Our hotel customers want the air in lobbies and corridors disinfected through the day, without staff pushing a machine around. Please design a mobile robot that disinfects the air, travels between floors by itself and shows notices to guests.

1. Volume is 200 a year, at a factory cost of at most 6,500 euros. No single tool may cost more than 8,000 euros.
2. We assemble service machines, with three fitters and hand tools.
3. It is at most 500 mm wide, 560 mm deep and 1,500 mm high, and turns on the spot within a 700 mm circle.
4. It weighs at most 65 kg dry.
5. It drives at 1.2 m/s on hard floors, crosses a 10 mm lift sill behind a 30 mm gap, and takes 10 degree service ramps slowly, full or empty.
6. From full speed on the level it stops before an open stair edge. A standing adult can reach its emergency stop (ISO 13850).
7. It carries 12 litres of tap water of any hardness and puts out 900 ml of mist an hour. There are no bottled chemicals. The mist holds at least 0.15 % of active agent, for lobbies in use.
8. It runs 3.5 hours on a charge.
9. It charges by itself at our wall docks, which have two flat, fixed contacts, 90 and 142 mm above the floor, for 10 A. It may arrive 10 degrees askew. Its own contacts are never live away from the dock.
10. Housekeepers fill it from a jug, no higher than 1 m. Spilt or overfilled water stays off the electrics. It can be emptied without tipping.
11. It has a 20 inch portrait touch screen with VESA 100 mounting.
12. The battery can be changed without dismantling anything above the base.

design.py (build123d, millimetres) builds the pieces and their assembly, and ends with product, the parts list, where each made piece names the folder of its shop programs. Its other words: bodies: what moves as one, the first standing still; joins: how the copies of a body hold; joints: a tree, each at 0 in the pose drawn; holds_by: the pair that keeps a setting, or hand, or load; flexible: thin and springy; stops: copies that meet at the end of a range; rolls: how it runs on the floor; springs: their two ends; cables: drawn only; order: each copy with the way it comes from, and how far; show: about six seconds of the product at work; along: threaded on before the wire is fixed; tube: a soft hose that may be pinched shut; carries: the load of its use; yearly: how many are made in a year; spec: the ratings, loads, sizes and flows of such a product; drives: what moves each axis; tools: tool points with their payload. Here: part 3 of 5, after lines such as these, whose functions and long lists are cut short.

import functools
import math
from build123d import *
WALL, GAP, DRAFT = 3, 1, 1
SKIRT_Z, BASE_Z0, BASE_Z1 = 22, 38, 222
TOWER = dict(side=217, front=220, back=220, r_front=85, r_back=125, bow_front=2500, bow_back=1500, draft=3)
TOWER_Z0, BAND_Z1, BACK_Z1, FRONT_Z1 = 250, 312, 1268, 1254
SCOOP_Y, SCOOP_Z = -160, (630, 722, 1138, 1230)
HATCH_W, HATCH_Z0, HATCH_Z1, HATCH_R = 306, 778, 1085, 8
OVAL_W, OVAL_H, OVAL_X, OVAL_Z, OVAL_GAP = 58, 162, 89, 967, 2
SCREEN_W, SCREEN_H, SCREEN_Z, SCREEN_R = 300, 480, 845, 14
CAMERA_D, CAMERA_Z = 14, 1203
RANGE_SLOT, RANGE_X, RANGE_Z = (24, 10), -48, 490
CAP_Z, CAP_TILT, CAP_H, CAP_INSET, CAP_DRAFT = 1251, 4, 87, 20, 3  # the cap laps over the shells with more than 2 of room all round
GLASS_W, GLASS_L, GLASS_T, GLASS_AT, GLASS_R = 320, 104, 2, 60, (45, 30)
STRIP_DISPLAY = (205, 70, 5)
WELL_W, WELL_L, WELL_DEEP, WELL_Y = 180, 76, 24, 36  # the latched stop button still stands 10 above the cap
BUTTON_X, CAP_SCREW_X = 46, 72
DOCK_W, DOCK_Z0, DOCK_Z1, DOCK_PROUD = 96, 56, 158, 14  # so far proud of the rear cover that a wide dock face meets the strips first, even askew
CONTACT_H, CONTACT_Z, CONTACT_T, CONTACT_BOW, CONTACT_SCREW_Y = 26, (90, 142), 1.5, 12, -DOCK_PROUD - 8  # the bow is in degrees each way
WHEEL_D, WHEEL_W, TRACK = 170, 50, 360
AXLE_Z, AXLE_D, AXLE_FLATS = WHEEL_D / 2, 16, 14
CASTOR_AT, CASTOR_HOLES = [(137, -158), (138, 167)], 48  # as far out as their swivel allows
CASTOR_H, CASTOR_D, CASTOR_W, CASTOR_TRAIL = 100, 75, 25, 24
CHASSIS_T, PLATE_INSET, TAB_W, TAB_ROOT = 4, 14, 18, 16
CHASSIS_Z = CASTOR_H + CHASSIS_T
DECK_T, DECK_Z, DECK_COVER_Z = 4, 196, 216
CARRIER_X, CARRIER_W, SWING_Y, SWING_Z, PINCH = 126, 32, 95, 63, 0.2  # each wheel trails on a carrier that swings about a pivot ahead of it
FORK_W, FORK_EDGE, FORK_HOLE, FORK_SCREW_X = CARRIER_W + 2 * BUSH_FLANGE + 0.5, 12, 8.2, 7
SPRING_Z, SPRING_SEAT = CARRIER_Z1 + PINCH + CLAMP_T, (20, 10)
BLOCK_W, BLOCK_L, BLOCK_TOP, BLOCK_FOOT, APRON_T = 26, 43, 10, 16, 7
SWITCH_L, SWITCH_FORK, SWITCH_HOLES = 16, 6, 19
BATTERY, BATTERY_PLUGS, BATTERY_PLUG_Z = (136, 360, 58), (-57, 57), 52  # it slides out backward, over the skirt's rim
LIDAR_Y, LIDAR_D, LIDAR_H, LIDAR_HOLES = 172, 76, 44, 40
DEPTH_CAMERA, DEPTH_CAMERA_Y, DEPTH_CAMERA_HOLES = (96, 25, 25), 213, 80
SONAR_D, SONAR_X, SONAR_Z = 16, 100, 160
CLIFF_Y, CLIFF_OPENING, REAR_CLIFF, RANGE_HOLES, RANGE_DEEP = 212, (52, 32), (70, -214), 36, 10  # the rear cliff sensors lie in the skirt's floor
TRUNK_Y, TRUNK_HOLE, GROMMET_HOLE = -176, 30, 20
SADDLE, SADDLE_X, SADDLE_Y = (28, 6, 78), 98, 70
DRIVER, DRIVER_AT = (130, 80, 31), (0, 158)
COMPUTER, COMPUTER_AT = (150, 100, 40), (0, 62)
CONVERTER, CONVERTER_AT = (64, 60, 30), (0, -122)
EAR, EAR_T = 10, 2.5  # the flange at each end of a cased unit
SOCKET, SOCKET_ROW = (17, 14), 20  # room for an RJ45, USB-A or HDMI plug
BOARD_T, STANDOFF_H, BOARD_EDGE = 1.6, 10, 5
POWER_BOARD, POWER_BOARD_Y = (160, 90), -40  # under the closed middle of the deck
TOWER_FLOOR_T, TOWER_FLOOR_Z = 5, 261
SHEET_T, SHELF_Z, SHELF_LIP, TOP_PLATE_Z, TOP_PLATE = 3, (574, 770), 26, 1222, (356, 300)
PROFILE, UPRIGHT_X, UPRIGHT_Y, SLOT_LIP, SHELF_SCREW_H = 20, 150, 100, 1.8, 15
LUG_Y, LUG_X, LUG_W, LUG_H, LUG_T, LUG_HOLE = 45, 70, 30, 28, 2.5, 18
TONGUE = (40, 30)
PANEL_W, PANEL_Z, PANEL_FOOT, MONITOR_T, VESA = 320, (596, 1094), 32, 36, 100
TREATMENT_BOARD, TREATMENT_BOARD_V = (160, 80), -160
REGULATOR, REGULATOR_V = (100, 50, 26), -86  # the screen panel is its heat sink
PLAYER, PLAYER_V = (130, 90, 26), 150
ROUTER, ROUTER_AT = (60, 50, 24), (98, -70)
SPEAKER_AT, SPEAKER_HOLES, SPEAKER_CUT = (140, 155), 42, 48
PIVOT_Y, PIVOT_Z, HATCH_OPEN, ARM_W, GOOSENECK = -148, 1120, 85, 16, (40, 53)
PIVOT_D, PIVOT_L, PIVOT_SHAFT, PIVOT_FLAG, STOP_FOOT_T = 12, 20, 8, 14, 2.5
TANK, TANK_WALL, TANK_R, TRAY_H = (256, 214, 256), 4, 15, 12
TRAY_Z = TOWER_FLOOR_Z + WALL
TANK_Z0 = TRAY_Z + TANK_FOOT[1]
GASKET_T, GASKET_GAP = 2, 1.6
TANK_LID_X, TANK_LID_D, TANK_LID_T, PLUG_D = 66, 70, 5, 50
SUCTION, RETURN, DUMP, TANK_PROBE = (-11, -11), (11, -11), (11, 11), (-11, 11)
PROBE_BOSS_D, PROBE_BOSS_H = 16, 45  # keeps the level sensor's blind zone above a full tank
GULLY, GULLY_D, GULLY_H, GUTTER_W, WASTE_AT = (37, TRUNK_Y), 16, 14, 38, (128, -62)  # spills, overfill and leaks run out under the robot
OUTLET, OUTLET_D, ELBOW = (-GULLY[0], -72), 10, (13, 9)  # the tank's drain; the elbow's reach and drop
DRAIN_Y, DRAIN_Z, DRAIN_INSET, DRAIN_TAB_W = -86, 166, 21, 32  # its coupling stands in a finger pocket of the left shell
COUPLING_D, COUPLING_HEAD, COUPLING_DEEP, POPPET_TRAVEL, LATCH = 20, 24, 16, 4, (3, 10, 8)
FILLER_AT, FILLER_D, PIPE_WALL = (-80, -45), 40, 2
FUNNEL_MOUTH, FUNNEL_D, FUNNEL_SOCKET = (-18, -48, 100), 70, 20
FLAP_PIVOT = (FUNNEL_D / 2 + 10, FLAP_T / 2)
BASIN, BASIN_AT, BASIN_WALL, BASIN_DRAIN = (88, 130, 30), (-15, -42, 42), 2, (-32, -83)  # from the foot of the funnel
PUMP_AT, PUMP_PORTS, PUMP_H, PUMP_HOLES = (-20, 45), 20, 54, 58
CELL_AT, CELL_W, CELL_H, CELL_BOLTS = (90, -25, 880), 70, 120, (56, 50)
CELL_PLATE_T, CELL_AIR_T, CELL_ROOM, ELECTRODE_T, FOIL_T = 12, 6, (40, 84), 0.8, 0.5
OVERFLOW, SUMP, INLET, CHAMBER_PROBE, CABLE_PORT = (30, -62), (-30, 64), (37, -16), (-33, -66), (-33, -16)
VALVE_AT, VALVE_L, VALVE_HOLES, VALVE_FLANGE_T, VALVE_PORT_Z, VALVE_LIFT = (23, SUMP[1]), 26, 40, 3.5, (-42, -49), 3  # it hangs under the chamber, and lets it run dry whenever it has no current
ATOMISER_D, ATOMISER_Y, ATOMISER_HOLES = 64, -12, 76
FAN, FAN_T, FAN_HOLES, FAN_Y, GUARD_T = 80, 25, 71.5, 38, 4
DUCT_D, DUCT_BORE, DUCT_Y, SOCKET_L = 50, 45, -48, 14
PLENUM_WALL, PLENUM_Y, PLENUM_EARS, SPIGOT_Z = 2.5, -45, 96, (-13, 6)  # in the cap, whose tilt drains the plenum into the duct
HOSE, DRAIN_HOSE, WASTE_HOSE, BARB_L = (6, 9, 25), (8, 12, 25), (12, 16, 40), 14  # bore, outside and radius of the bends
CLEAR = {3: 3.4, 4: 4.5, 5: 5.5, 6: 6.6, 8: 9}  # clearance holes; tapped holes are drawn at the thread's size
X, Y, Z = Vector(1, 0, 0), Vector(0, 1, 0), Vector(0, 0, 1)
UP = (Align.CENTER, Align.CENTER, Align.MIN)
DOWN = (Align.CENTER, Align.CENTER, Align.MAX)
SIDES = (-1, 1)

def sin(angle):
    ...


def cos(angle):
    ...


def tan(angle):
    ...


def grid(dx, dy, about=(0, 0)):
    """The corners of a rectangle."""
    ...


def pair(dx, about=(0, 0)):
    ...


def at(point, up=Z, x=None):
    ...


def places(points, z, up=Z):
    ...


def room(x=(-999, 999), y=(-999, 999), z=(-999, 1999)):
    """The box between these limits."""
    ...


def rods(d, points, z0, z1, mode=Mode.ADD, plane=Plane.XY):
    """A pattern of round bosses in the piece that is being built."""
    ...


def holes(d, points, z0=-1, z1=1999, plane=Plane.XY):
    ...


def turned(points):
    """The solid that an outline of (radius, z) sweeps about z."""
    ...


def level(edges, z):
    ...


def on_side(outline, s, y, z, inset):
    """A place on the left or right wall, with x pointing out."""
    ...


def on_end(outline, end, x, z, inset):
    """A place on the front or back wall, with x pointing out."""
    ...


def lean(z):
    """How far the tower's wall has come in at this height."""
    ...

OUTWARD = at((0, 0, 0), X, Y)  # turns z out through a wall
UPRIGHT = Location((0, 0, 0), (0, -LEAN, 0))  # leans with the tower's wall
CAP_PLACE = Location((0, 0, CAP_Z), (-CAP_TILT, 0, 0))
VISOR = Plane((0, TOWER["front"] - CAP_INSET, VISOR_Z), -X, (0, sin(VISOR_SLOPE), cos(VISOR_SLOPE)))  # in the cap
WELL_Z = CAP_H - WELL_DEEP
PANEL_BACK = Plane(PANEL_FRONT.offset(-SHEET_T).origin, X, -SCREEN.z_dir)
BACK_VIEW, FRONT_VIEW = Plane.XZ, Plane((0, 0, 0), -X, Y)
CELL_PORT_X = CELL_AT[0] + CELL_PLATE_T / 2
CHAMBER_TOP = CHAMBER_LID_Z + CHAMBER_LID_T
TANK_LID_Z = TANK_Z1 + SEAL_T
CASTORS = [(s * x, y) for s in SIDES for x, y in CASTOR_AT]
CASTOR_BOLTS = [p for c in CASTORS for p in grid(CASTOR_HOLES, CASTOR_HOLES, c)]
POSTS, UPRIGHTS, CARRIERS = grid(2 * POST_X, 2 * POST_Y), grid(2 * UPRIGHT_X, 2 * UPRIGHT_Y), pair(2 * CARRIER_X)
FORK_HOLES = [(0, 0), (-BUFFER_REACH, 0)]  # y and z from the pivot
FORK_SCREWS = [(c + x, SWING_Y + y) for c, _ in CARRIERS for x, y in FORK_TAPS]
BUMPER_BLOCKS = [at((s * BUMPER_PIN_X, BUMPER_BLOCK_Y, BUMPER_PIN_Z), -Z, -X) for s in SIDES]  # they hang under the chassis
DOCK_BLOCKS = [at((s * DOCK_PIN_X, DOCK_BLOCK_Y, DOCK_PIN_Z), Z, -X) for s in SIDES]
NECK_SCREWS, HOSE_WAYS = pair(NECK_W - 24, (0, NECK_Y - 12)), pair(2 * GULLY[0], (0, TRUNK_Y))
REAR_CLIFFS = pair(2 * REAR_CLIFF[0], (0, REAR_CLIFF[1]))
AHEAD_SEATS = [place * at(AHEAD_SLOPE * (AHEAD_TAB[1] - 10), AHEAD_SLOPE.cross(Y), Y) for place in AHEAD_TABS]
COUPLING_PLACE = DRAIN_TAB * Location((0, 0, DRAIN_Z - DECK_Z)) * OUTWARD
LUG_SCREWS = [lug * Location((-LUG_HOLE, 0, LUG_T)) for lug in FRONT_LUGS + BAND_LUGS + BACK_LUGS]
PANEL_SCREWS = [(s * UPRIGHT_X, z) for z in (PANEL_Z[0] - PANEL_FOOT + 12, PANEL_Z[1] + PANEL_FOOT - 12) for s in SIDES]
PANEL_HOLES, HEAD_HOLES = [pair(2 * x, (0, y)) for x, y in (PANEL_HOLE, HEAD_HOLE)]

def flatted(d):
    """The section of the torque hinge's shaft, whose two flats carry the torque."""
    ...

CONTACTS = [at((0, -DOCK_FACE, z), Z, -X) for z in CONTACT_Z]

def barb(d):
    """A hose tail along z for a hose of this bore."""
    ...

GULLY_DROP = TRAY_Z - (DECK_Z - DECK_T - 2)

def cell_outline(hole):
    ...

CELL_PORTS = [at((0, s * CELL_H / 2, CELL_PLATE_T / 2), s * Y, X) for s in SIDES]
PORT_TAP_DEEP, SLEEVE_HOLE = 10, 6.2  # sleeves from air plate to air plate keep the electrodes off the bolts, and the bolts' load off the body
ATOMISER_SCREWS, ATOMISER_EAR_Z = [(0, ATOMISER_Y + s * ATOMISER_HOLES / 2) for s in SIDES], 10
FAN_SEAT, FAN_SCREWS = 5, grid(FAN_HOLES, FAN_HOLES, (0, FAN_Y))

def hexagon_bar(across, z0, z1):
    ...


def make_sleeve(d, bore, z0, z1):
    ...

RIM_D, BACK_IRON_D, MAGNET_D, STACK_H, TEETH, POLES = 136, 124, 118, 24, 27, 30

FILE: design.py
def make_motor_stator():
    with BuildPart() as stator:
        with BuildSketch():
            Circle(MAGNET_D / 2 - 0.6)
            Circle(MAGNET_D / 2 - 3, mode=Mode.SUBTRACT)
            with PolarLocations(MAGNET_D / 2 - 2, TEETH, 180 / TEETH):
                Rectangle(6, 2.5, mode=Mode.SUBTRACT)
            with PolarLocations(48, TEETH):
                Rectangle(18, 4.5)
            Circle(41)
            Circle(35, mode=Mode.SUBTRACT)
        extrude(amount=STACK_H / 2, both=True)
        rods(72, [(0, 0)], -2, 2)
        rods(32, [(0, 0)], -4, 8)
        holes(22, [(0, 0)], -20, 20)
    return stator.part


def make_motor_winding():
    with BuildPart() as winding:
        with BuildSketch(Plane.YZ.offset(42)):
            RectangleRounded(9, STACK_H + 8, 3)
            Rectangle(4.5, STACK_H, mode=Mode.SUBTRACT)
        coil = extrude(amount=13, mode=Mode.PRIVATE)
        with PolarLocations(0, TEETH):
            add(coil)
        add(make_sleeve(88, 83, STACK_H / 2 + 1, STACK_H / 2 + 3))  # the links between the coils
    return winding.part


def make_motor_sensor_board():
    with BuildPart() as board:
        add(make_sleeve(80, 50, -STACK_H / 2 - 1.6, -STACK_H / 2))
        with Locations((0, 0, -STACK_H / 2 - 1.6)), PolarLocations(36, 3, 0, 60):  # Hall sensors
            Box(3, 4, 1.5, align=DOWN)
        with Locations((-30, 0, -STACK_H / 2 - 1.6)):  # encoder reader
            Box(8, 10, 3, align=DOWN)
    return board.part


def make_motor_drum():
    w, r = WHEEL_W / 2, RIM_D / 2
    return turned([(BACK_IRON_D / 2, 5 - w), (r, 5 - w), (r, w - 2), (r - 2, w), (0, w), (0, 21), (15, 21), (15, 19), (17.5, 19), (17.5, 9), (22, 9), (24, 21), (BACK_IRON_D / 2, 21)])


def make_motor_magnets():
    with BuildPart() as magnets:
        add(make_sleeve(BACK_IRON_D, MAGNET_D, -STACK_H / 2, STACK_H / 2))
        with PolarLocations(MAGNET_D / 2, POLES):
            Box(4, 1, STACK_H, mode=Mode.SUBTRACT)
    return magnets.part


def make_motor_cover():
    w, r = WHEEL_W / 2, RIM_D / 2
    with BuildPart() as cover:
        add(turned([(9, -w - 2), (22, -w - 2), (26, -w), (r, -w), (r, 5 - w), (BACK_IRON_D / 2, 5 - w), (BACK_IRON_D / 2, 7 - w), (59, 7 - w), (59, 3 - w), (34, 3 - w), (34, 7 - w), (22, 7 - w), (22, -14), (17.5, -14), (17.5, -24), (15, -24), (15, -w), (9, -w)]))
        with Locations((0, 0, -w)), PolarLocations(r - 3.5, 6):  # screw heads
            Cylinder(2.8, 1.6, align=DOWN)
    return cover.part


def make_motor_tyre():
    with BuildPart() as tyre:
        Cylinder(WHEEL_D / 2, WHEEL_W)
        fillet(tyre.edges().filter_by(GeomType.CIRCLE), 8)
        Hole(RIM_D / 2)
        with Locations((0, 0, -8), (0, 0, 8)):
            add(make_sleeve(WHEEL_D + 2, WHEEL_D - 4, -1.5, 1.5), mode=Mode.SUBTRACT)
    return tyre.part


# The castor's plate has its top at z = 0; the wheel trails at -x.
CASTOR_AXLE = Location((-CASTOR_TRAIL, 0, CASTOR_D / 2 - CASTOR_H), (90, 0, 0))


def make_castor_plate():
    with BuildPart() as plate:
        with BuildSketch():
            RectangleRounded(60, 60, 5)
        extrude(amount=-2)
        holes(6.2, grid(CASTOR_HOLES, CASTOR_HOLES), -2)
        add(turned([(0, -2), (14.4, -2), (18.4, -5.8), (4, -5.8), (4, -12.2), (5.8, -12.2), (3.6, -14), (0, -14)]))  # upper race and king pin
    return plate.part


def make_castor_fork():
    half, axle = CASTOR_W / 2 + 5, CASTOR_D / 2 - CASTOR_H
    with BuildPart() as fork:
        with BuildSketch(Plane.YZ):
            with Locations((0, -10 - CASTOR_H)):
                RectangleRounded(2 * half, 2 * CASTOR_H, 5)
                RectangleRounded(2 * half - 4, 2 * CASTOR_H - 4, 3, mode=Mode.SUBTRACT)
        extrude(amount=CASTOR_D, both=True)
        with BuildSketch(Plane.XZ):
            Polygon((20, -10), (-20, -10), (-CASTOR_TRAIL - 10, axle), (-CASTOR_TRAIL - 6, axle - 9), (5 - CASTOR_TRAIL, axle - 9), (20, -20), align=None)
        extrude(amount=CASTOR_D, both=True, mode=Mode.INTERSECT)
        add(turned([(0, -10), (20, -10), (18.4, -6), (0, -6)]))  # lower race
        holes(8.2, [(0, 0)], -14, 0)
        rods(8, [(0, 0)], -half, half, plane=Plane(CASTOR_AXLE))
        for s in SIDES:
            rods(13, [(0, 0)], *sorted((s * half, s * (half + 4))), plane=Plane(CASTOR_AXLE))
    return fork.part


def make_castor_wheel():
    with BuildPart() as wheel:
        r, w = CASTOR_D / 2, CASTOR_W / 2
        half = [(4.1, w + 2.8), (9, w + 2.8), (9, 6), (r - 10, 6), (r - 7, w), (r - 4, w), (r, w - 4)]
        add(turned([*half, *[(r, -z) for r, z in half[::-1]]]).moved(CASTOR_AXLE))
    return wheel.part


def make_battery():
    with BuildPart() as battery:
        Box(*BATTERY, align=UP)
        fillet(battery.edges(), 3)
        with Locations(*[(x, -BATTERY[1] / 2, BATTERY_PLUG_Z - BASE_Z0) for x in BATTERY_PLUGS]):
            Box(10, 12, 16, mode=Mode.SUBTRACT)  # keyed sockets for power and for the pack's switch
    return battery.part


def socket_places(size, count, rows=1):
    """The rows of keyed sockets in the top of a cased unit."""
    return [Vector((k - (count - 1) / 2) * (size[0] - 2) / count, (row + 0.55) * SOCKET_ROW - size[1] / 2, size[2] - 4) for row in range(rows) for k in range(count)]


def make_cased_unit(size, sockets, rows=1):
    length, width, height = size
    with BuildPart() as unit:
        Box(*size, align=UP)
        fillet(unit.edges().filter_by(Axis.Z), 3)
        with BuildSketch():
            RectangleRounded(length + 2 * EAR, 2 * EAR, 3)
        extrude(amount=EAR_T)
        Box(length, width, 0.6, align=UP, mode=Mode.SUBTRACT)
        holes(CLEAR[3], pair(length + EAR))
        with Locations((0, SOCKET_ROW * rows / 2, height)), GridLocations(8, 0, int(length / 8) - 1, 1):  # fins
            Box(5, width - 6 - SOCKET_ROW * rows, 8, mode=Mode.SUBTRACT)
        with Locations(*socket_places(size, sockets, rows)):
            Box(*SOCKET, 8, align=UP, mode=Mode.SUBTRACT)
    return unit.part


def make_router():
    with BuildPart() as router:
        add(make_cased_unit(ROUTER, 1))
        rods(9, pair(40, (0, 12)), ROUTER[1] / 2, ROUTER[1] / 2 + 70, plane=FRONT_VIEW)  # aerials
    return router.part


def make_lidar_base():
    with BuildPart() as base:
        add(turned([(0, 0), (LIDAR_D / 2, 0), (LIDAR_D / 2, 21), (LIDAR_D / 2 - 1, 22), (8, 22), (8, 30), (0, 30)]))
        holes(3, grid(LIDAR_HOLES, LIDAR_HOLES), 0, 7)
    return base.part


def make_lidar_head():
    with BuildPart() as head:
        add(turned([(8.05, 22.2), (35, 22.2), (34, LIDAR_H - 2), (32, LIDAR_H), (0, LIDAR_H), (0, 30.2), (8.05, 30.2)]))
        holes(9, pair(24, (0, LIDAR_H - 9)), 28, 40, FRONT_VIEW)  # laser and lens
    return head.part

def make_depth_camera():
    length, deep, high = DEPTH_CAMERA
    with BuildPart() as camera:
        Box(length, deep, high, align=DOWN)
        fillet(camera.edges().filter_by(Axis.Y), 4)
        holes(10, [(x, -high / 2) for x in (-30, -10, 10, 30)], deep / 2 - 1, deep, FRONT_VIEW)
        holes(3, pair(DEPTH_CAMERA_HOLES), -6, 0)
    return camera.part


def make_sonar():
    return turned([(0, -16), (11, -16), (11, 0), (SONAR_D / 2, 0), (SONAR_D / 2, WALL), (0, WALL)])


def make_range_sensor():
    with BuildPart() as sensor:
        Box(30, 16, RANGE_DEEP, align=DOWN)
        with Locations((0, 0, -RANGE_DEEP)):
            Box(RANGE_HOLES + 8, 12, 2, align=UP)
        with BuildSketch():
            SlotOverall(*RANGE_SLOT)
        extrude(amount=WALL)
        holes(CLEAR[3], pair(RANGE_HOLES), -RANGE_DEEP)
    return sensor.part


def make_camera():
    with BuildPart() as camera:
        Box(28, 28, 14, align=DOWN)
        add(turned([(0, 0), (CAMERA_D / 2, 0), (CAMERA_D / 2, WALL), (4, WALL), (3, WALL - 1), (0, WALL - 1)]))
    return camera.part


def make_slot_switch():
    with BuildPart() as switch:
        add(room((-12.5, 12.5), (-12, -4), (0, 3)))
        add(room((-6.5, 6.5), (-SWITCH_L, SWITCH_FORK), (0, 7)))
        add(room((-2.5, 2.5), (-2, 9), (0, 7)), mode=Mode.SUBTRACT)
        holes(3.2, pair(SWITCH_HOLES, (0, -SWITCH_L / 2)))
    return switch.part


def make_monitor():
    with BuildPart() as monitor:
        for width, height, deep in ((SCREEN_W, SCREEN_H, 12), (SCREEN_W - 24, SCREEN_H - 40, MONITOR_T - 8), (VESA + 24, VESA + 24, MONITOR_T)):
            with BuildSketch():
                RectangleRounded(width, height, SCREEN_R)
            extrude(amount=-deep)
        Box(254, 448, 1.6, mode=Mode.SUBTRACT)  # the display, inside its bezel
        holes(4, grid(VESA, VESA), -MONITOR_T, 8 - MONITOR_T)
    return monitor.part


def make_strip_display():
    with BuildPart() as display:
        Box(*STRIP_DISPLAY, align=DOWN)
    return display.part


def make_pivot_housing():
    """Its flag points along x and takes the torque."""
    with BuildPart() as housing:
        Cylinder(PIVOT_D / 2, PIVOT_L, align=UP)
        with BuildSketch(Plane.XY.offset(PIVOT_L)):
            SlotCenterPoint((PIVOT_FLAG / 2, 0), (PIVOT_FLAG, 0), PIVOT_D)
        extrude(amount=2)
        holes(PIVOT_SHAFT, [(0, 0)], 0, 15)
        holes(3.2, [(PIVOT_FLAG, 0)])
    return housing.part


def make_pivot_shaft():
    with BuildPart() as shaft:
        extrude(flatted(PIVOT_SHAFT).rotate(Axis.Z, 90), amount=-ARM_W - 0.5)
        rods(PIVOT_SHAFT + 0.04, [(0, 0)], 0, 15)  # tight in the housing, which gives the torque
    return shaft.part


def make_pump():
    with BuildPart() as pump:
        with BuildSketch():
            RectangleRounded(PUMP_HOLES + 12, 36, 4)
        extrude(amount=3)
        add(room((-20, 20), (-11, 11), (0, PUMP_H)))
        rods(46, [(0, 28)], -12, 12, plane=BACK_VIEW)
        rods(30, [(0, 28)], 12, 62, plane=BACK_VIEW)
        with Locations(*[(*p, PUMP_H) for p in pair(PUMP_PORTS)]):
            add(barb(HOSE[0]))
        holes(4, pair(PUMP_PORTS), 26)
        holes(4, [(0, 28)], -PUMP_PORTS / 2 - 1, PUMP_PORTS / 2 + 1, Plane.YZ)
        holes(CLEAR[3], pair(PUMP_HOLES), 0, 3)
    return pump.part


NIPPLE_HEX = 4


def make_hose_nipple():
    with BuildPart() as nipple:
        rods(6, [(0, 0)], -7, 0)
        hexagon_bar(9, 0, NIPPLE_HEX)
        with Locations((0, 0, NIPPLE_HEX)):
            add(barb(HOSE[0]))
        holes(3.5, [(0, 0)], -7)
    return nipple.part


def make_suction_tube():
    end, bore, outside = 10 - TANK[2], HOSE[0] / 2, HOSE[1] / 2
    return turned([(bore, -1), (outside, -1), (outside, end + 24), (8, end + 22), (8, end), (6.5, end), (6.5, end + 20), (bore, end + 22)])


def make_probe(d, length):
    return turned([(0, -length), (d / 2, -length), (d / 2, 0), (d / 2 + 3, 0), (d / 2 + 3, 10), (0, 10)])


VALVE_PORTS = [at((s * VALVE_L / 2, 0, z), s * X) for s, z in zip(SIDES, VALVE_PORT_Z)]
VALVE_SEAT_Z = VALVE_PORT_Z[0] - 2.5


def make_dump_valve():
    """Hangs by the flange of its coil. The water comes in over the seat and leaves under it; spring and seal are left out."""
    with BuildPart() as valve:
        with BuildSketch():
            RectangleRounded(VALVE_HOLES + 8, 24, 3)
        extrude(amount=-VALVE_FLANGE_T)
        Box(VALVE_L + 2, 24, 32, align=DOWN)
        Box(VALVE_L, 20, 7 - VALVE_PORT_Z[1], align=DOWN)
        add([barb(HOSE[0]).moved(port) for port in VALVE_PORTS])
        for port in VALVE_PORTS:
            holes(4, [(0, 0)], -VALVE_L / 2, BARB_L, Plane(port))
        for d, z0, z1 in ((4.5, VALVE_PORT_Z[1] - 2.5, VALVE_SEAT_Z), (16, VALVE_SEAT_Z, VALVE_SEAT_Z + 8), (8.2, VALVE_SEAT_Z, VALVE_SEAT_Z + VALVE_LIFT + 28)):
            holes(d, [(0, 0)], z0, z1)
        holes(CLEAR[3], pair(VALVE_HOLES), -VALVE_FLANGE_T, 0)
    return valve.part


def make_dump_plunger():
    with BuildPart() as plunger:
        rods(8, [(0, 0)], VALVE_SEAT_Z + VALVE_LIFT, VALVE_SEAT_Z + VALVE_LIFT + 28)
    return plunger.part


def make_leak_probe():
    with BuildPart() as probe:
        Box(4, 20, 8, align=UP)
    return probe.part


def make_foil():
    with BuildPart() as foil:
        extrude(cell_outline(SLEEVE_HOLE), amount=FOIL_T)
    return foil.part


def make_resin_wafer():
    """Carries the current from anode to cathode in water of any softness; its pores are drawn as one channel."""
    with BuildPart() as wafer:
        with BuildSketch(Plane.XY.offset(-GASKET_GAP)):
            RectangleRounded(CELL_ROOM[0] - 0.2, CELL_ROOM[1] - 0.2, 6)
        extrude(amount=CELL_PLATE_T + 2 * GASKET_GAP)
        holes(4, [(0, 0)], -CELL_H, 0, Plane(CELL_PORTS[0]))
    return wafer.part


def make_atomiser():
    with BuildPart() as atomiser:
        Cylinder(ATOMISER_D / 2, 26, align=UP)
        fillet(level(atomiser.edges(), 26), 3)
        with BuildSketch(Plane.XY.offset(ATOMISER_EAR_Z)):
            SlotCenterToCenter(ATOMISER_HOLES, 10, rotation=90)
        extrude(amount=3)
        with Locations((0, 0, 26)), PolarLocations(16, 3):  # piezo discs
            Cylinder(10, 6, mode=Mode.SUBTRACT)
        holes(3.2, [(0, s * ATOMISER_HOLES / 2) for s in SIDES])
    return atomiser.part


def make_fan_frame():
    with BuildPart() as frame:
        with BuildSketch():
            RectangleRounded(FAN, FAN, 4)
            Circle(FAN / 2 - 1.8, mode=Mode.SUBTRACT)
        extrude(amount=FAN_T)
        Cylinder(17.5, 3, align=UP)
        for turn in (0, 90):  # struts
            Box(FAN - 2, 4, 3, rotation=(0, 0, turn), align=UP)
        rods(4, [(0, 0)], 3, 18)
        holes(4.3, grid(FAN_HOLES, FAN_HOLES))
    return frame.part


def make_fan_rotor():
    with BuildPart() as rotor:
        rods(35, [(0, 0)], 3.3, FAN_T - 0.5)
        fillet(level(rotor.edges(), FAN_T - 0.5), 2)
        with Locations((0, 0, FAN_T / 2 + 1.5)), PolarLocations(25.5, 7):
            Box(20, 22, 1.2, rotation=(50, 0, 0))
        holes(4.1, [(0, 0)], 0, 18.1)
    return rotor.part


def make_fan_guard():
    """A finger guard with the clip-on frame that holds its filter foam."""
    with BuildPart() as guard:
        with BuildSketch():
            RectangleRounded(FAN, FAN, 4)
        extrude(amount=GUARD_T)
        rods(FAN, [(0, 0)], GUARD_T, 9)
        holes(FAN - 4, [(0, 0)], 2, 7)
        for z, pitch, count in ((0, 8, 9), (7, 24, 3)):
            with BuildSketch(Plane.XY.offset(z)):
                with GridLocations(pitch, 0, count, 1):
                    Rectangle(pitch - 1.6, FAN)
                Circle(FAN / 2 - 3, mode=Mode.INTERSECT)
            extrude(amount=2, mode=Mode.SUBTRACT)
        holes(CLEAR[4], grid(FAN_HOLES, FAN_HOLES))
    return guard.part


def make_filter_foam():
    with BuildPart() as foam:
        rods(FAN - 4, [(0, 0)], 2, 7)
    return foam.part


# Hoses: the corners of each run, from tail to tail. They begin 1 mm short of each tail's root.
TANK_TAILS = [Vector(TANK_LID_X + x, y, TANK_LID_Z + TANK_LID_T + 1) for x, y in (SUCTION, RETURN, DUMP)]
PUMP_TAILS = [Vector(*p, SHELF_Z[0] + PUMP_H + 1) for p in pair(PUMP_PORTS, PUMP_AT)]
CELL_TAILS = [Vector(CELL_PORT_X, CELL_AT[1], CELL_AT[2] + s * (CELL_H / 2 + NIPPLE_HEX + 1)) for s in SIDES]
VALVE_PLACE = Location((*VALVE_AT, SHELF_Z[1] - SHEET_T))
VALVE_TAILS = [(VALVE_PLACE * port * Location((0, 0, 1))).position for port in VALVE_PORTS]


def hose_run(start, z0, z1, end):
    return [start, Vector(start.X, start.Y, z0), Vector(end.X, end.Y, z1), end]


BASIN_TAIL = Vector(*FILLER_AT, SHELF_Z[1] - 1) + Vector(*BASIN_DRAIN, BASIN_AT[2])
ELBOW_TAIL = Vector(OUTLET[0], OUTLET[1] - ELBOW[0] - 1, TANK_Z0 - ELBOW[1])
COUPLING_TAIL = (COUPLING_PLACE * Location((0, 0, -COUPLING_DEEP - 1))).position
HOSE_TURN = (WASTE_AT[0], TRUNK_Y + 8)  # both hoses of the base go round the rear posts
DUCT_END = CAP_PLACE * Location((0, PLENUM_Y, SPIGOT_Z[1]))
DUCT_KNEE = Vector(0, DUCT_Y, DUCT_END.position.Z - (DUCT_END.position.Y - DUCT_Y) / tan(CAP_TILT))
HOSES = {
    "Suction hose": (HOSE, hose_run(TANK_TAILS[0], 680, 680, PUMP_TAILS[1])),
    "Feed hose": (HOSE, hose_run(PUMP_TAILS[0], 715, 735, CELL_TAILS[0])),
    "Product hose": (HOSE, hose_run(CELL_TAILS[1], 995, 995, Vector(*INLET, CHAMBER_TOP + 1))),
    "Sump hose": (HOSE, [Vector(*SUMP, SHELF_Z[1] - 1), Vector(*SUMP, VALVE_TAILS[0].Z), VALVE_TAILS[0]]),
    "Dump hose": (HOSE, [VALVE_TAILS[1], Vector(TANK_TAILS[2].X, VALVE_AT[1], VALVE_TAILS[1].Z), TANK_TAILS[2] + Z * 60, TANK_TAILS[2]]),
    "Return hose": (DRAIN_HOSE, hose_run(Vector(*OVERFLOW, SHELF_Z[1] - 1), 720, 630, TANK_TAILS[1])),
    "Drain hose": (DRAIN_HOSE, [ELBOW_TAIL, *[Vector(p) for p in (
        (*HOSE_WAYS[0], ELBOW_TAIL.Z), (*HOSE_WAYS[0], DRAIN_Z), (-HOSE_TURN[0], HOSE_TURN[1], DRAIN_Z), (-HOSE_TURN[0], DRAIN_Y, DRAIN_Z))], COUPLING_TAIL]),
    "Overflow hose": (WASTE_HOSE, hose_run(BASIN_TAIL, 640, 420, Vector(*GULLY, TRAY_Z + GULLY_H + 1))),
    "Waste hose": (WASTE_HOSE, [Vector(p) for p in ((*GULLY, TRAY_Z - GULLY_DROP - 1), (*GULLY, 137), (*HOSE_TURN, 134), (*WASTE_AT, 131), (*WASTE_AT, SKIRT_Z))]),
    "Mist duct": ((DUCT_BORE, DUCT_D, 200), [Vector(0, DUCT_Y, CHAMBER_TOP), DUCT_KNEE, DUCT_END.position]),
}


def make_hose(size, corners):
    with BuildPart() as hose:
        with BuildLine():
            FilletPolyline(*corners, radius=size[2])
        with BuildSketch(Plane(corners[0], z_dir=corners[1] - corners[0])):
            Circle(size[1] / 2)
            Circle(size[0] / 2, mode=Mode.SUBTRACT)
        sweep()
    return hose.part


def hose_clips(size):
    return [at(a, b - a) for own, run in HOSES.values() if own == size for a, b in ((run[0], run[1]), (run[-1], run[-2]))]


# ---------------------------------------------------------------- catalogue units

EMERGENCY_STOP_D = 22  # threaded body in the hole
EMERGENCY_STOP_COLLAR = 29.5  # collar diameter
EMERGENCY_STOP_COLLAR_H = 11  # collar height
EMERGENCY_STOP_HEAD = 40  # mushroom head diameter
EMERGENCY_STOP_HEAD_H = 19  # head height
EMERGENCY_STOP_RISE = 39  # head's top above the panel, without a key
EMERGENCY_STOP_TRAVEL = 5  # travel to the latch
EMERGENCY_STOP_KEY_D = 0  # lock barrel in the head, 0 for twist release
EMERGENCY_STOP_PANEL = 2  # panel thickness that it is drawn for
EMERGENCY_STOP_MAX_PANEL = 5  # thickest panel
EMERGENCY_STOP_NUT = 29  # fixing ring diameter
EMERGENCY_STOP_NUT_H = 6  # fixing ring height
EMERGENCY_STOP_DEEP = 47  # depth behind the panel's front, without solder tabs
EMERGENCY_STOP_BLOCK_W = 10  # width of one contact block
EMERGENCY_STOP_BLOCK_L = 38  # length of the contact blocks
EMERGENCY_STOP_BLOCKS = 2  # contact blocks side by side
EMERGENCY_STOP_SCREW = 5.5  # head of a terminal screw, turned from behind (0: solder tabs)
EMERGENCY_STOP_TERM_W = 0  # solder tab's width (0: screw terminals)
EMERGENCY_STOP_TERM_T = 0  # solder tab's thickness
EMERGENCY_STOP_TERM_L = 0  # solder tab's length


def make_emergency_stop_body():
    with BuildPart() as body:
        Cylinder(EMERGENCY_STOP_COLLAR / 2, EMERGENCY_STOP_COLLAR_H, align=(Align.CENTER, Align.CENTER, Align.MIN))
        fillet(body.edges().group_by(Axis.Z)[-1], 1.2)
        Cylinder(EMERGENCY_STOP_D / 2, EMERGENCY_STOP_MAX_PANEL + EMERGENCY_STOP_NUT_H + 2, rotation=(180, 0, 0), align=(Align.CENTER, Align.CENTER, Align.MIN))
        with Locations((0, 0, EMERGENCY_STOP_COLLAR_H)):
            Cylinder(0.41 * EMERGENCY_STOP_D + 0.15, 2 * EMERGENCY_STOP_TRAVEL + 2, mode=Mode.SUBTRACT)  # the head's stem slides here
    return body.part


def make_emergency_stop_head():
    with BuildPart() as head:
        with Locations((0, 0, EMERGENCY_STOP_RISE - EMERGENCY_STOP_HEAD_H / 2)):
            Cylinder(EMERGENCY_STOP_HEAD / 2, EMERGENCY_STOP_HEAD_H)
        fillet(head.edges().group_by(Axis.Z)[-1], 0.5 * EMERGENCY_STOP_HEAD_H)
        fillet(head.edges().group_by(Axis.Z)[0], 1.5)
        with Locations((0, 0, EMERGENCY_STOP_COLLAR_H - 0.8)):
            Cylinder(0.41 * EMERGENCY_STOP_D, EMERGENCY_STOP_RISE - EMERGENCY_STOP_COLLAR_H - 2, align=(Align.CENTER, Align.CENTER, Align.MIN))
        if EMERGENCY_STOP_KEY_D:
            with Locations((0, 0, EMERGENCY_STOP_RISE - 1)):
                Cylinder(EMERGENCY_STOP_KEY_D / 2, 5, align=(Align.CENTER, Align.CENTER, Align.MIN))
            with Locations((0, 0, EMERGENCY_STOP_RISE + 4)):
                Box(2, 0.55 * EMERGENCY_STOP_KEY_D, 6, mode=Mode.SUBTRACT)  # keyway
        else:
            with BuildSketch(Plane.XY.offset(EMERGENCY_STOP_RISE)):  # arrows that show the way to turn
                for a in (0, 120, 240):
                    SlotArc(CenterArc((0, 0), 0.19 * EMERGENCY_STOP_HEAD, a, 60), 0.035 * EMERGENCY_STOP_HEAD)
                    with Locations(Location((0.19 * EMERGENCY_STOP_HEAD * math.cos(math.radians(a)), 0.19 * EMERGENCY_STOP_HEAD * math.sin(math.radians(a)), 0), (0, 0, a + 30))):
                        RegularPolygon(0.07 * EMERGENCY_STOP_HEAD, 3)
            extrude(amount=-0.7, mode=Mode.SUBTRACT)
    return head.part


def make_emergency_stop_nut():
    with BuildPart() as nut:
        with Locations((0, 0, -EMERGENCY_STOP_PANEL - EMERGENCY_STOP_NUT_H / 2)):
            Cylinder(EMERGENCY_STOP_NUT / 2, EMERGENCY_STOP_NUT_H)
            with PolarLocations(EMERGENCY_STOP_NUT / 2, 12):
                Cylinder(0.05 * EMERGENCY_STOP_NUT, EMERGENCY_STOP_NUT_H, mode=Mode.SUBTRACT)
            Cylinder(EMERGENCY_STOP_D / 2, EMERGENCY_STOP_NUT_H, mode=Mode.SUBTRACT)
    return nut.part


def make_emergency_stop_contacts():
    top = -EMERGENCY_STOP_MAX_PANEL - EMERGENCY_STOP_NUT_H - 2
    with BuildPart() as contacts:
        with Locations((0, 0, top - 3)):
            Box(EMERGENCY_STOP_COLLAR, EMERGENCY_STOP_COLLAR, 6)  # coupling on the body's end
        fillet(contacts.edges().filter_by(Axis.Z), 2)
        with Locations((0, 0, (top - 6 - EMERGENCY_STOP_DEEP) / 2)):
            with GridLocations(EMERGENCY_STOP_BLOCK_W, 0, EMERGENCY_STOP_BLOCKS, 1):
                Box(EMERGENCY_STOP_BLOCK_W - 0.3, EMERGENCY_STOP_BLOCK_L, EMERGENCY_STOP_DEEP + top - 6)
        if EMERGENCY_STOP_SCREW:
            with GridLocations(EMERGENCY_STOP_BLOCK_W, EMERGENCY_STOP_BLOCK_L, EMERGENCY_STOP_BLOCKS, 2):
                with Locations((0, 0, 8 - EMERGENCY_STOP_DEEP)):
                    Box(4.5, 12, 4.5, mode=Mode.SUBTRACT)  # the wire goes in at the block's end
            with GridLocations(EMERGENCY_STOP_BLOCK_W, EMERGENCY_STOP_BLOCK_L - 10, EMERGENCY_STOP_BLOCKS, 2):
                with Locations((0, 0, -EMERGENCY_STOP_DEEP)):
                    Cylinder(EMERGENCY_STOP_SCREW / 2 + 0.5, 6, mode=Mode.SUBTRACT)
                with Locations((0, 0, 2.2 - EMERGENCY_STOP_DEEP)):
                    Cylinder(EMERGENCY_STOP_SCREW / 2, 2.4)  # terminal screw, sunk
                with Locations((0, 0, 1 - EMERGENCY_STOP_DEEP)):
                    Box(EMERGENCY_STOP_SCREW, 1, 1.6, mode=Mode.SUBTRACT)
        else:
            with Locations((0, 0, -EMERGENCY_STOP_DEEP - EMERGENCY_STOP_TERM_L / 2)):
                with GridLocations(EMERGENCY_STOP_BLOCK_W, EMERGENCY_STOP_BLOCK_L - 1.6 * EMERGENCY_STOP_TERM_W, EMERGENCY_STOP_BLOCKS, 2):
                    Box(EMERGENCY_STOP_TERM_W, EMERGENCY_STOP_TERM_T, EMERGENCY_STOP_TERM_L)
    return contacts.part


PANEL_PUSH_BUTTON_BARREL = 19  # barrel thread, major diameter
PANEL_PUSH_BUTTON_HEAD = 22  # head diameter
PANEL_PUSH_BUTTON_HEAD_H = 2  # head height
PANEL_PUSH_BUTTON_BUTTON = 14.5  # button diameter
PANEL_PUSH_BUTTON_RAISE = 0.3  # how far the button stands above the head
PANEL_PUSH_BUTTON_TRAVEL = 2.5  # button travel
PANEL_PUSH_BUTTON_THREAD_L = 16  # threaded length behind the panel's front
PANEL_PUSH_BUTTON_DEPTH = 30  # depth behind the panel's front, without the tabs
PANEL_PUSH_BUTTON_TABS = [[-4.75, 0], [0, 0], [4.75, 0]]  # tabs' places, x and y
PANEL_PUSH_BUTTON_TAB_L = 7  # tab length
PANEL_PUSH_BUTTON_NUT = 22  # nut across flats
PANEL_PUSH_BUTTON_PANEL = 2  # panel thickness for which the nut is drawn
PANEL_PUSH_BUTTON_RING = []  # diameter of the light ring, on lit sizes


def make_panel_push_button_body():
    with BuildPart() as body:
        with Locations((0, 0, PANEL_PUSH_BUTTON_HEAD_H / 2)):
            Cylinder(PANEL_PUSH_BUTTON_HEAD / 2, PANEL_PUSH_BUTTON_HEAD_H)
        chamfer(body.edges().sort_by(Axis.Z)[-1], 0.8)
        with Locations((0, 0, -PANEL_PUSH_BUTTON_THREAD_L / 2)):
            Cylinder(PANEL_PUSH_BUTTON_BARREL / 2, PANEL_PUSH_BUTTON_THREAD_L)
        with Locations((0, 0, -PANEL_PUSH_BUTTON_DEPTH / 2)):
            Cylinder(PANEL_PUSH_BUTTON_BARREL / 2 - 1, PANEL_PUSH_BUTTON_DEPTH)  # plastic switch block
        with Locations(*[(x, y, -PANEL_PUSH_BUTTON_DEPTH - PANEL_PUSH_BUTTON_TAB_L / 2) for x, y in PANEL_PUSH_BUTTON_TABS]):
            Box(0.5, 2.2 if PANEL_PUSH_BUTTON_BARREL < 14 else 2.8, PANEL_PUSH_BUTTON_TAB_L)
        with Locations(*[Location((x, y, -PANEL_PUSH_BUTTON_DEPTH - PANEL_PUSH_BUTTON_TAB_L + 2), (0, 90, 0)) for x, y in PANEL_PUSH_BUTTON_TABS]):
            Cylinder(0.6, 1, mode=Mode.SUBTRACT)
        for ring in PANEL_PUSH_BUTTON_RING:  # light ring round the button
            with Locations((0, 0, PANEL_PUSH_BUTTON_HEAD_H)):
                Cylinder(ring / 2, 0.5, mode=Mode.SUBTRACT)
        with Locations((0, 0, PANEL_PUSH_BUTTON_HEAD_H - 2.6 - PANEL_PUSH_BUTTON_TRAVEL)):
            Cylinder(PANEL_PUSH_BUTTON_BUTTON / 2 + 0.1, 9, align=(Align.CENTER, Align.CENTER, Align.MIN), mode=Mode.SUBTRACT)
    return body.part


def make_panel_push_button_button():
    with BuildPart() as button:
        with Locations((0, 0, PANEL_PUSH_BUTTON_HEAD_H - 2.5)):
            Cylinder(PANEL_PUSH_BUTTON_BUTTON / 2, 2.5 + PANEL_PUSH_BUTTON_RAISE, align=(Align.CENTER, Align.CENTER, Align.MIN))
        fillet(button.edges().sort_by(Axis.Z)[-1], 0.25)
    return button.part


def make_panel_push_button_nut():
    with BuildPart() as nut:
        with BuildSketch(Plane.XY.offset(-PANEL_PUSH_BUTTON_PANEL)):
            RegularPolygon(PANEL_PUSH_BUTTON_NUT / 2, 6, major_radius=False)
            Circle(PANEL_PUSH_BUTTON_BARREL / 2 + 0.04, mode=Mode.SUBTRACT)
        extrude(amount=-3)
    return nut.part


SHOULDER_SCREW_D = 6  # shoulder diameter, h8
SHOULDER_SCREW_L = 60  # shoulder length, +0.25 / 0
SHOULDER_SCREW_M = 5  # thread, major diameter
SHOULDER_SCREW_PITCH = 0.8  # thread pitch
SHOULDER_SCREW_B = 9.5  # thread length below the shoulder, neck included
SHOULDER_SCREW_NECK = 3.86  # neck diameter between thread and shoulder
SHOULDER_SCREW_NECKW = 2.4  # neck length, without thread
SHOULDER_SCREW_RELIEF = 2  # grinding relief under the head, where the shoulder doesn't guide
SHOULDER_SCREW_HEAD = 10  # head diameter
SHOULDER_SCREW_K = 4.5  # head height
SHOULDER_SCREW_HEX = 3  # hexagon socket, across flats
SHOULDER_SCREW_SOCKET = 2.4  # socket depth


def make_shoulder_screw_screw():
    down = (Align.CENTER, Align.CENTER, Align.MAX)
    with BuildPart() as screw:
        with Locations((0, 0, SHOULDER_SCREW_L + SHOULDER_SCREW_K)):
            Cylinder(SHOULDER_SCREW_HEAD / 2, SHOULDER_SCREW_K, align=down)
        chamfer(screw.edges().group_by(Axis.Z)[-1], 0.04 * SHOULDER_SCREW_HEAD)
        with BuildSketch(Plane.XY.offset(SHOULDER_SCREW_L + SHOULDER_SCREW_K)):
            RegularPolygon(SHOULDER_SCREW_HEX / 2, 6, major_radius=False)
        extrude(amount=-SHOULDER_SCREW_SOCKET, mode=Mode.SUBTRACT)
        with Locations((0, 0, SHOULDER_SCREW_L)):
            Cylinder(0.47 * SHOULDER_SCREW_D, SHOULDER_SCREW_RELIEF, align=down)
        with Locations((0, 0, SHOULDER_SCREW_L - SHOULDER_SCREW_RELIEF)):
            Cylinder(SHOULDER_SCREW_D / 2, SHOULDER_SCREW_L - SHOULDER_SCREW_RELIEF, align=down)  # the ground shoulder
        chamfer(screw.edges().group_by(Axis.Z)[0], 0.03 * SHOULDER_SCREW_D)
        Cylinder(SHOULDER_SCREW_NECK / 2, SHOULDER_SCREW_NECKW, align=down)
        with Locations((0, 0, -SHOULDER_SCREW_NECKW)):
            Cylinder(SHOULDER_SCREW_M / 2, SHOULDER_SCREW_B - SHOULDER_SCREW_NECKW, align=down)  # the thread, at its major diameter
        chamfer(screw.edges().group_by(Axis.Z)[0], 0.6 * SHOULDER_SCREW_PITCH)
    return screw.part


RING_TERMINAL_HOLE = 3.2  # hole in the ring
RING_TERMINAL_B = 6.6  # ring's outer diameter
RING_TERMINAL_T = 0.8  # ring thickness
RING_TERMINAL_F = 5.5  # from the stud's axis to the sleeve
RING_TERMINAL_H = 10.5  # sleeve length
RING_TERMINAL_BARREL = 4.0  # barrel's outer diameter; its bore is BARREL - 2 T
RING_TERMINAL_BARRELL = 4.8  # barrel length
RING_TERMINAL_SLEEVE = 4.9  # sleeve diameter before crimping


def make_ring_terminal_terminal():
    with BuildPart() as terminal:
        with BuildSketch():
            Circle(RING_TERMINAL_B / 2)
            with Locations((RING_TERMINAL_F / 2 - 0.1, 0)):
                Rectangle(RING_TERMINAL_F - 0.2, 0.85 * RING_TERMINAL_BARREL)  # the neck, which runs into the barrel
            Circle(RING_TERMINAL_HOLE / 2, mode=Mode.SUBTRACT)
        extrude(amount=RING_TERMINAL_T)
        with BuildSketch(Plane.YZ.offset(RING_TERMINAL_F - 0.8)):
            with Locations((0, RING_TERMINAL_BARREL / 2)):
                Circle(RING_TERMINAL_BARREL / 2)
                Circle(RING_TERMINAL_BARREL / 2 - RING_TERMINAL_T, mode=Mode.SUBTRACT)
        extrude(amount=RING_TERMINAL_BARRELL)
    return terminal.part


def make_ring_terminal_sleeve():
    with BuildPart() as sleeve:
        with BuildSketch(Plane.YZ.offset(RING_TERMINAL_F)):
            with Locations((0, RING_TERMINAL_BARREL / 2)):
                Circle(RING_TERMINAL_SLEEVE / 2)
                Circle(RING_TERMINAL_BARREL / 2 + 0.03, mode=Mode.SUBTRACT)
        extrude(amount=RING_TERMINAL_H)
        fillet(sleeve.edges().filter_by(GeomType.CIRCLE).group_by(Axis.X)[-1].sort_by(SortBy.RADIUS)[-1], 0.2)
    return sleeve.part


SPACER_M = 3  # both threads, major diameter
SPACER_PITCH = 0.5  # thread pitch
SPACER_L = 10  # length of the hexagon, the height that it gives
SPACER_STUD = 6  # stud length
SPACER_AF = 5.5  # width across flats
SPACER_DEPTH = 6  # female thread depth


def make_spacer_standoff():
    up, down = (Align.CENTER, Align.CENTER, Align.MIN), (Align.CENTER, Align.CENTER, Align.MAX)
    with BuildPart() as standoff:
        Cylinder(0.59 * SPACER_AF, SPACER_L, align=up)
        chamfer(standoff.edges().filter_by(GeomType.CIRCLE), 0.08 * SPACER_AF)  # turned ends, which cut the hexagon's corners
        with BuildSketch():
            RegularPolygon(SPACER_AF / 2, 6, major_radius=False, rotation=30)
        extrude(amount=SPACER_L, mode=Mode.INTERSECT)
        with Locations((0, 0, SPACER_L)):
            Cylinder(SPACER_M / 2, SPACER_DEPTH, align=down, mode=Mode.SUBTRACT)  # female thread, at its major diameter
        Cylinder(SPACER_M / 2 - 0.65 * SPACER_PITCH, 1.5 * SPACER_PITCH, align=down)  # undercut
        with Locations((0, 0, -1.5 * SPACER_PITCH)):
            Cylinder(SPACER_M / 2, SPACER_STUD - 1.5 * SPACER_PITCH, align=down)  # stud
        chamfer(standoff.edges().group_by(Axis.Z)[0], 0.6 * SPACER_PITCH)
    return standoff.part


PILLAR_M = 4  # both threads, major diameter
PILLAR_PITCH = 0.7  # thread pitch
PILLAR_STUD = 8  # stud length
PILLAR_AF = 7  # width across flats
PILLAR_DEPTH = 8  # female thread depth


def make_pillar_standoff(length):
    up, down = (Align.CENTER, Align.CENTER, Align.MIN), (Align.CENTER, Align.CENTER, Align.MAX)
    with BuildPart() as standoff:
        Cylinder(0.59 * PILLAR_AF, length, align=up)
        chamfer(standoff.edges().filter_by(GeomType.CIRCLE), 0.08 * PILLAR_AF)  # turned ends, which cut the hexagon's corners
        with BuildSketch():
            RegularPolygon(PILLAR_AF / 2, 6, major_radius=False, rotation=30)
        extrude(amount=length, mode=Mode.INTERSECT)
        with Locations((0, 0, length)):
            Cylinder(PILLAR_M / 2, PILLAR_DEPTH, align=down, mode=Mode.SUBTRACT)  # female thread, at its major diameter
        Cylinder(PILLAR_M / 2 - 0.65 * PILLAR_PITCH, 1.5 * PILLAR_PITCH, align=down)  # undercut
        with Locations((0, 0, -1.5 * PILLAR_PITCH)):
            Cylinder(PILLAR_M / 2, PILLAR_STUD - 1.5 * PILLAR_PITCH, align=down)  # stud
        chamfer(standoff.edges().group_by(Axis.Z)[0], 0.6 * PILLAR_PITCH)
    return standoff.part


SPEAKER_FRAME_W = 52  # frame's width, both ways
SPEAKER_FRAME_DEEP = 32  # depth behind the flange
SPEAKER_FRAME_CUT = 48  # cut-out
SPEAKER_FRAME_PITCH = 42  # between the screw holes, both ways
SPEAKER_FRAME_HOLE = 3.4  # screw hole
SPEAKER_FRAME_TRAY = 18  # basket depth
SPEAKER_FRAME_MAG = 40  # magnet diameter
SPEAKER_FRAME_MAG_T = 8  # magnet thickness
SPEAKER_FRAME_MAG_ID = 20  # magnet's hole
SPEAKER_FRAME_PLATE = 3  # thickness of each steel plate at the magnet


def make_speaker_frame_frame():
    a, b = SPEAKER_FRAME_CUT / 2 - 1.5, min(SPEAKER_FRAME_MAG / 2 + 3, SPEAKER_FRAME_CUT / 2 - 2)
    with BuildPart() as frame:
        with BuildSketch(Plane.XZ):  # 0.8 mm sheet, pressed to a bowl
            with BuildLine():
                Polyline((0, -SPEAKER_FRAME_TRAY), (b, -SPEAKER_FRAME_TRAY), (a + 0.9, 0), (a + 0.9, 0.8), (a, 0.8), (b - 0.9, -SPEAKER_FRAME_TRAY + 0.8), (0, -SPEAKER_FRAME_TRAY + 0.8), close=True)
            make_face()
        revolve(axis=Axis.Z)
        with PolarLocations((a + b) / 2, 4):
            with Locations((0, 0, -SPEAKER_FRAME_TRAY * 0.48)):
                Box(12, SPEAKER_FRAME_CUT * 0.42, SPEAKER_FRAME_TRAY * 0.5, mode=Mode.SUBTRACT)  # windows behind the cone
        with BuildSketch():
            with BuildSketch(mode=Mode.PRIVATE) as rounds:
                Circle(SPEAKER_FRAME_W / 2)
                with GridLocations(SPEAKER_FRAME_PITCH, SPEAKER_FRAME_PITCH, 2, 2):
                    Circle(SPEAKER_FRAME_HOLE)
            make_hull(rounds.sketch.edges())
            Circle(a, mode=Mode.SUBTRACT)
            with GridLocations(SPEAKER_FRAME_PITCH, SPEAKER_FRAME_PITCH, 2, 2):
                Circle(SPEAKER_FRAME_HOLE / 2, mode=Mode.SUBTRACT)
        extrude(amount=0.8)
        with Locations((0, 0, -SPEAKER_FRAME_TRAY), (0, 0, -SPEAKER_FRAME_TRAY - SPEAKER_FRAME_PLATE - SPEAKER_FRAME_MAG_T)):
            Cylinder(SPEAKER_FRAME_MAG / 2 - 1, SPEAKER_FRAME_PLATE, align=(Align.CENTER, Align.CENTER, Align.MAX))
        with Locations((0, 0, -SPEAKER_FRAME_TRAY)):
            Cylinder(SPEAKER_FRAME_MAG_ID / 2 - 2, SPEAKER_FRAME_DEEP - SPEAKER_FRAME_TRAY, align=(Align.CENTER, Align.CENTER, Align.MAX))  # the pole
    return frame.part


def make_speaker_frame_magnet():
    with BuildPart() as magnet:
        with Locations((0, 0, -SPEAKER_FRAME_TRAY - SPEAKER_FRAME_PLATE)):
            Cylinder(SPEAKER_FRAME_MAG / 2, SPEAKER_FRAME_MAG_T, align=(Align.CENTER, Align.CENTER, Align.MAX))
            Cylinder(SPEAKER_FRAME_MAG_ID / 2, SPEAKER_FRAME_MAG_T, align=(Align.CENTER, Align.CENTER, Align.MAX), mode=Mode.SUBTRACT)
        chamfer(magnet.edges().filter_by(GeomType.CIRCLE), 0.5)
    return magnet.part


def make_speaker_frame_cone():
    a, c, low, roll = SPEAKER_FRAME_CUT / 2 - 1.5, SPEAKER_FRAME_MAG_ID / 2 - 1.4, -SPEAKER_FRAME_TRAY + 2.5, 0.08 * SPEAKER_FRAME_W
    with BuildPart() as cone:
        with BuildSketch(Plane.XZ):  # edge, half-round roll, cone and dust cap: one curve drawn twice, 0.4 mm apart
            with BuildLine():
                for z in (0.8, 1.2):
                    Line((a + 1.5, z), (a - 0.5, z))
                    ThreePointArc((a - 0.5, z), (a - 0.5 - roll / 2, z + 0.35 * roll), (a - 0.5 - roll, z))
                    Line((a - 0.5 - roll, z), (c, low + z))
                    ThreePointArc((c, low + z), (c / 2, low + z + 0.26 * c), (0, low + z + 0.35 * c))
                Line((a + 1.5, 0.8), (a + 1.5, 1.2))
                Line((0, low + 0.35 * c + 0.8), (0, low + 0.35 * c + 1.2))
            make_face()
        revolve(axis=Axis.Z)
        with BuildSketch(Plane.XY.offset(0.8)):  # the card ring that holds the edge down
            Circle(SPEAKER_FRAME_W / 2 - 0.5)
            Circle(a + 0.5, mode=Mode.SUBTRACT)
            with GridLocations(SPEAKER_FRAME_PITCH, SPEAKER_FRAME_PITCH, 2, 2):
                Circle(SPEAKER_FRAME_HOLE, mode=Mode.SUBTRACT)
        extrude(amount=1.2)
    return cone.part


def make_speaker_frame_terminals():
    inner = SPEAKER_FRAME_MAG / 2 - 0.9
    long = min(SPEAKER_FRAME_CUT / 2 - 0.8, SPEAKER_FRAME_MAG / 2 + 8) - inner  # so that the tags pass the cut-out
    with BuildPart() as terminals:
        with Locations((0, -inner, -SPEAKER_FRAME_TRAY)):
            Box(10, 2.8, 1, align=(Align.CENTER, Align.MAX, Align.MAX))  # fibre board under the bowl's floor
        with Locations((-3, -inner, -SPEAKER_FRAME_TRAY - 1), (3, -inner, -SPEAKER_FRAME_TRAY - 1)):
            Box(2.4, long, 0.5, align=(Align.CENTER, Align.MAX, Align.MAX))
    return terminals.part


ROD_L = 310


def make_rod(d, length):
    with BuildPart() as rod:
        Cylinder(d / 2, length, align=DOWN)
    return rod.part


# ---------------------------------------------------------------- where the copies stand


def on(plane, points, z):
    return [Location(plane) * Location((*p, z)) for p in points]


SQUEEZE, PIVOT_X = (GASKET_T - GASKET_GAP) / 2, OVAL_X + ARM_W / 2 + 0.5
CASTOR_PLACES = [at((*p, CASTOR_H), Z, Y) for p in CASTORS]
MOTORS = [at((s * TRACK / 2, 0, AXLE_Z), s * X, s * Y) for s in SIDES]

SWING_PLACES = places([(x, SWING_Y) for x, _ in CARRIERS], SWING_Z)
SWING_AXES = [at((s * CARRIER_X, SWING_Y + y, SWING_Z), s * X, Y) for s in SIDES for y, _ in FORK_HOLES]  # pivot and buffers, with z pointing out
SEATS = places(CARRIERS, SPRING_Z) + places(CARRIERS, DECK_Z - DECK_T, -Z)
BLOCKS = BUMPER_BLOCKS + DOCK_BLOCKS
SWITCHES = [b * Location((0, 0, BLOCK_TOP)) for b in BUMPER_BLOCKS + DOCK_BLOCKS[1:]]
CLIFF_SEATS = [at((0, CLIFF_Y, CASTOR_H), -Z, -X)] + AHEAD_SEATS
CLIFFS = [seat * Location((0, 0, RANGE_DEEP)) for seat in CLIFF_SEATS] + places(REAR_CLIFFS, SKIRT_Z + WALL, -Z)
HEAD_PLUG_PLACE = Location((*HEAD_HOLES[0], TOP_PLATE_Z - SHEET_T))
OUTLET_PLACE = at((*OUTLET, TANK_Z0), -Z, -Y)
POWER_PLACE = Location((0, POWER_BOARD_Y, CHASSIS_Z + STANDOFF_H))
TREATMENT_PLACE = Location(PANEL_BACK) * Location((0, TREATMENT_BOARD_V, STANDOFF_H))
DRIVER_PLACE, COMPUTER_PLACE, CONVERTER_PLACE = [Location((*p, CHASSIS_Z)) for p in (DRIVER_AT, COMPUTER_AT, CONVERTER_AT)]
PLAYER_PLACE, REGULATOR_PLACE = on(PANEL_BACK, [(0, PLAYER_V), (0, REGULATOR_V)], 0)
ROUTER_PLACE = Location((*ROUTER_AT, TOP_PLATE_Z))
LEAK_PLACE = Location((2 - TANK[0] / 2, 0, TRAY_Z))
FILLER_MOUTH = Vector(*FILLER_AT, SHELF_Z[1]) + FUNNEL_MOUTH
FLAP_HINGE = FILLER_MOUTH + Vector(0, *FLAP_PIVOT)
SLOT_SCREWS = [at((x, y - math.copysign(PROFILE / 2 + SHEET_T, y), z + SHELF_SCREW_H), (0, -y, 0), Z) for z in SHELF_Z for x, y in UPRIGHTS]
SLOT_SCREWS += [at((x, UPRIGHT_Y + PROFILE / 2 + SHEET_T, z), Y, Z) for x, z in PANEL_SCREWS]
HATCH_PLANE = BACK_VIEW.offset(-SCOOP_Y - WALL)
PIVOTS = [at((s * PIVOT_X, PIVOT_Y, PIVOT_Z), s * X, -Z) for s in SIDES]
# Four tongues drop inside the band; two more stop the hatch.
TONGUES = [place * UPRIGHT * OUTWARD for s in SIDES for z in [BAND_Z1 + 8] for inset in [lean(z) + 2 * WALL + 0.15]
           for place in (on_side(TOWER, s, -LUG_Y, z, inset), on_end(TOWER, "back", s * TONGUE[0], z, inset + 0.14))]
TONGUES += on(HATCH_PLANE, pair(HATCH_W - 2 * TONGUE[0], (0, HATCH_Z0 - 6)), -WALL)
SPEAKER_PLACE = at((*SPEAKER_AT, TOWER_FLOOR_Z - TOWER_FLOOR_T), -Z, X)
RINGS = [c * at((-DOCK_W / 2, CONTACT_SCREW_Y, 0), -X, (0, -cos(rise), sin(rise))) for c, rise in zip(CONTACTS, (15, 0))]  # the lower lead climbs over the strap
TANK_PROBE_PLACE = Location((TANK_LID_X + TANK_PROBE[0], TANK_PROBE[1], TANK_LID_Z + TANK_LID_T + PROBE_BOSS_H))
CHAMBER_PROBE_PLACE, FAN_PLACE = Location((*CHAMBER_PROBE, CHAMBER_TOP)), Location((0, FAN_Y, CHAMBER_TOP + FAN_SEAT))
GUARD_PLACE = FAN_PLACE * Location((0, 0, FAN_T))
RISER_X = 180
SADDLES = places(grid(2 * SADDLE_X, 2 * SADDLE_Y), DECK_Z - DECK_T, -Z) + [Location((-RISER_X, 0, TOWER_FLOOR_Z)), at((-100, TRUNK_Y, TOWER_FLOOR_Z), Z, Y)]
CAP_SCREWS = on(Plane(CAP_PLACE), pair(2 * CAP_SCREW_X, (0, WELL_Y)), WELL_Z)
CLINCHED = [(p, LUG_T) for p in LUG_SCREWS[2:6] + LUG_SCREWS[-2:]] + [(p, WALL) for p in CAP_SCREWS]
STRIP_SEATS = [c * at((s * (DOCK_W / 2 - CONTACT_T), CONTACT_SCREW_Y, 0), s * X) for c in CONTACTS for s in SIDES]
CAMERA_PLACE = on_end(TOWER, "front", 0, CAMERA_Z, lean(CAMERA_Z) + WALL + 0.06) * UPRIGHT * OUTWARD
GLASS_PLACE = CAP_PLACE * Location(VISOR) * Location((0, GLASS_AT))
STOP_PLACE = CAP_PLACE * Location((0, WELL_Y, WELL_Z))
BUTTONS = [STOP_PLACE * Location(p) for p in pair(2 * BUTTON_X)]

PLACES = {
    "Castor plate": CASTOR_PLACES,
    "Castor fork": CASTOR_PLACES,
    "Castor wheel": CASTOR_PLACES,
    "Castor bolt": places(CASTOR_BOLTS, CHASSIS_Z),
    "Castor nut": places(CASTOR_BOLTS, CASTOR_H - 2, -Z),
    "Swing bracket": SWING_PLACES,
    "Swing bracket screw": places(FORK_SCREWS, CHASSIS_Z),
    "Swing sleeve": [p * Location((0, 0, -FORK_W / 2)) for p in SWING_AXES],
    "Swing bolt": [p * Location((0, 0, FORK_W / 2 + CHASSIS_T)) for p in SWING_AXES],
    "Swing nut": [p * at((0, 0, -FORK_W / 2 - CHASSIS_T), -Z) for p in SWING_AXES],
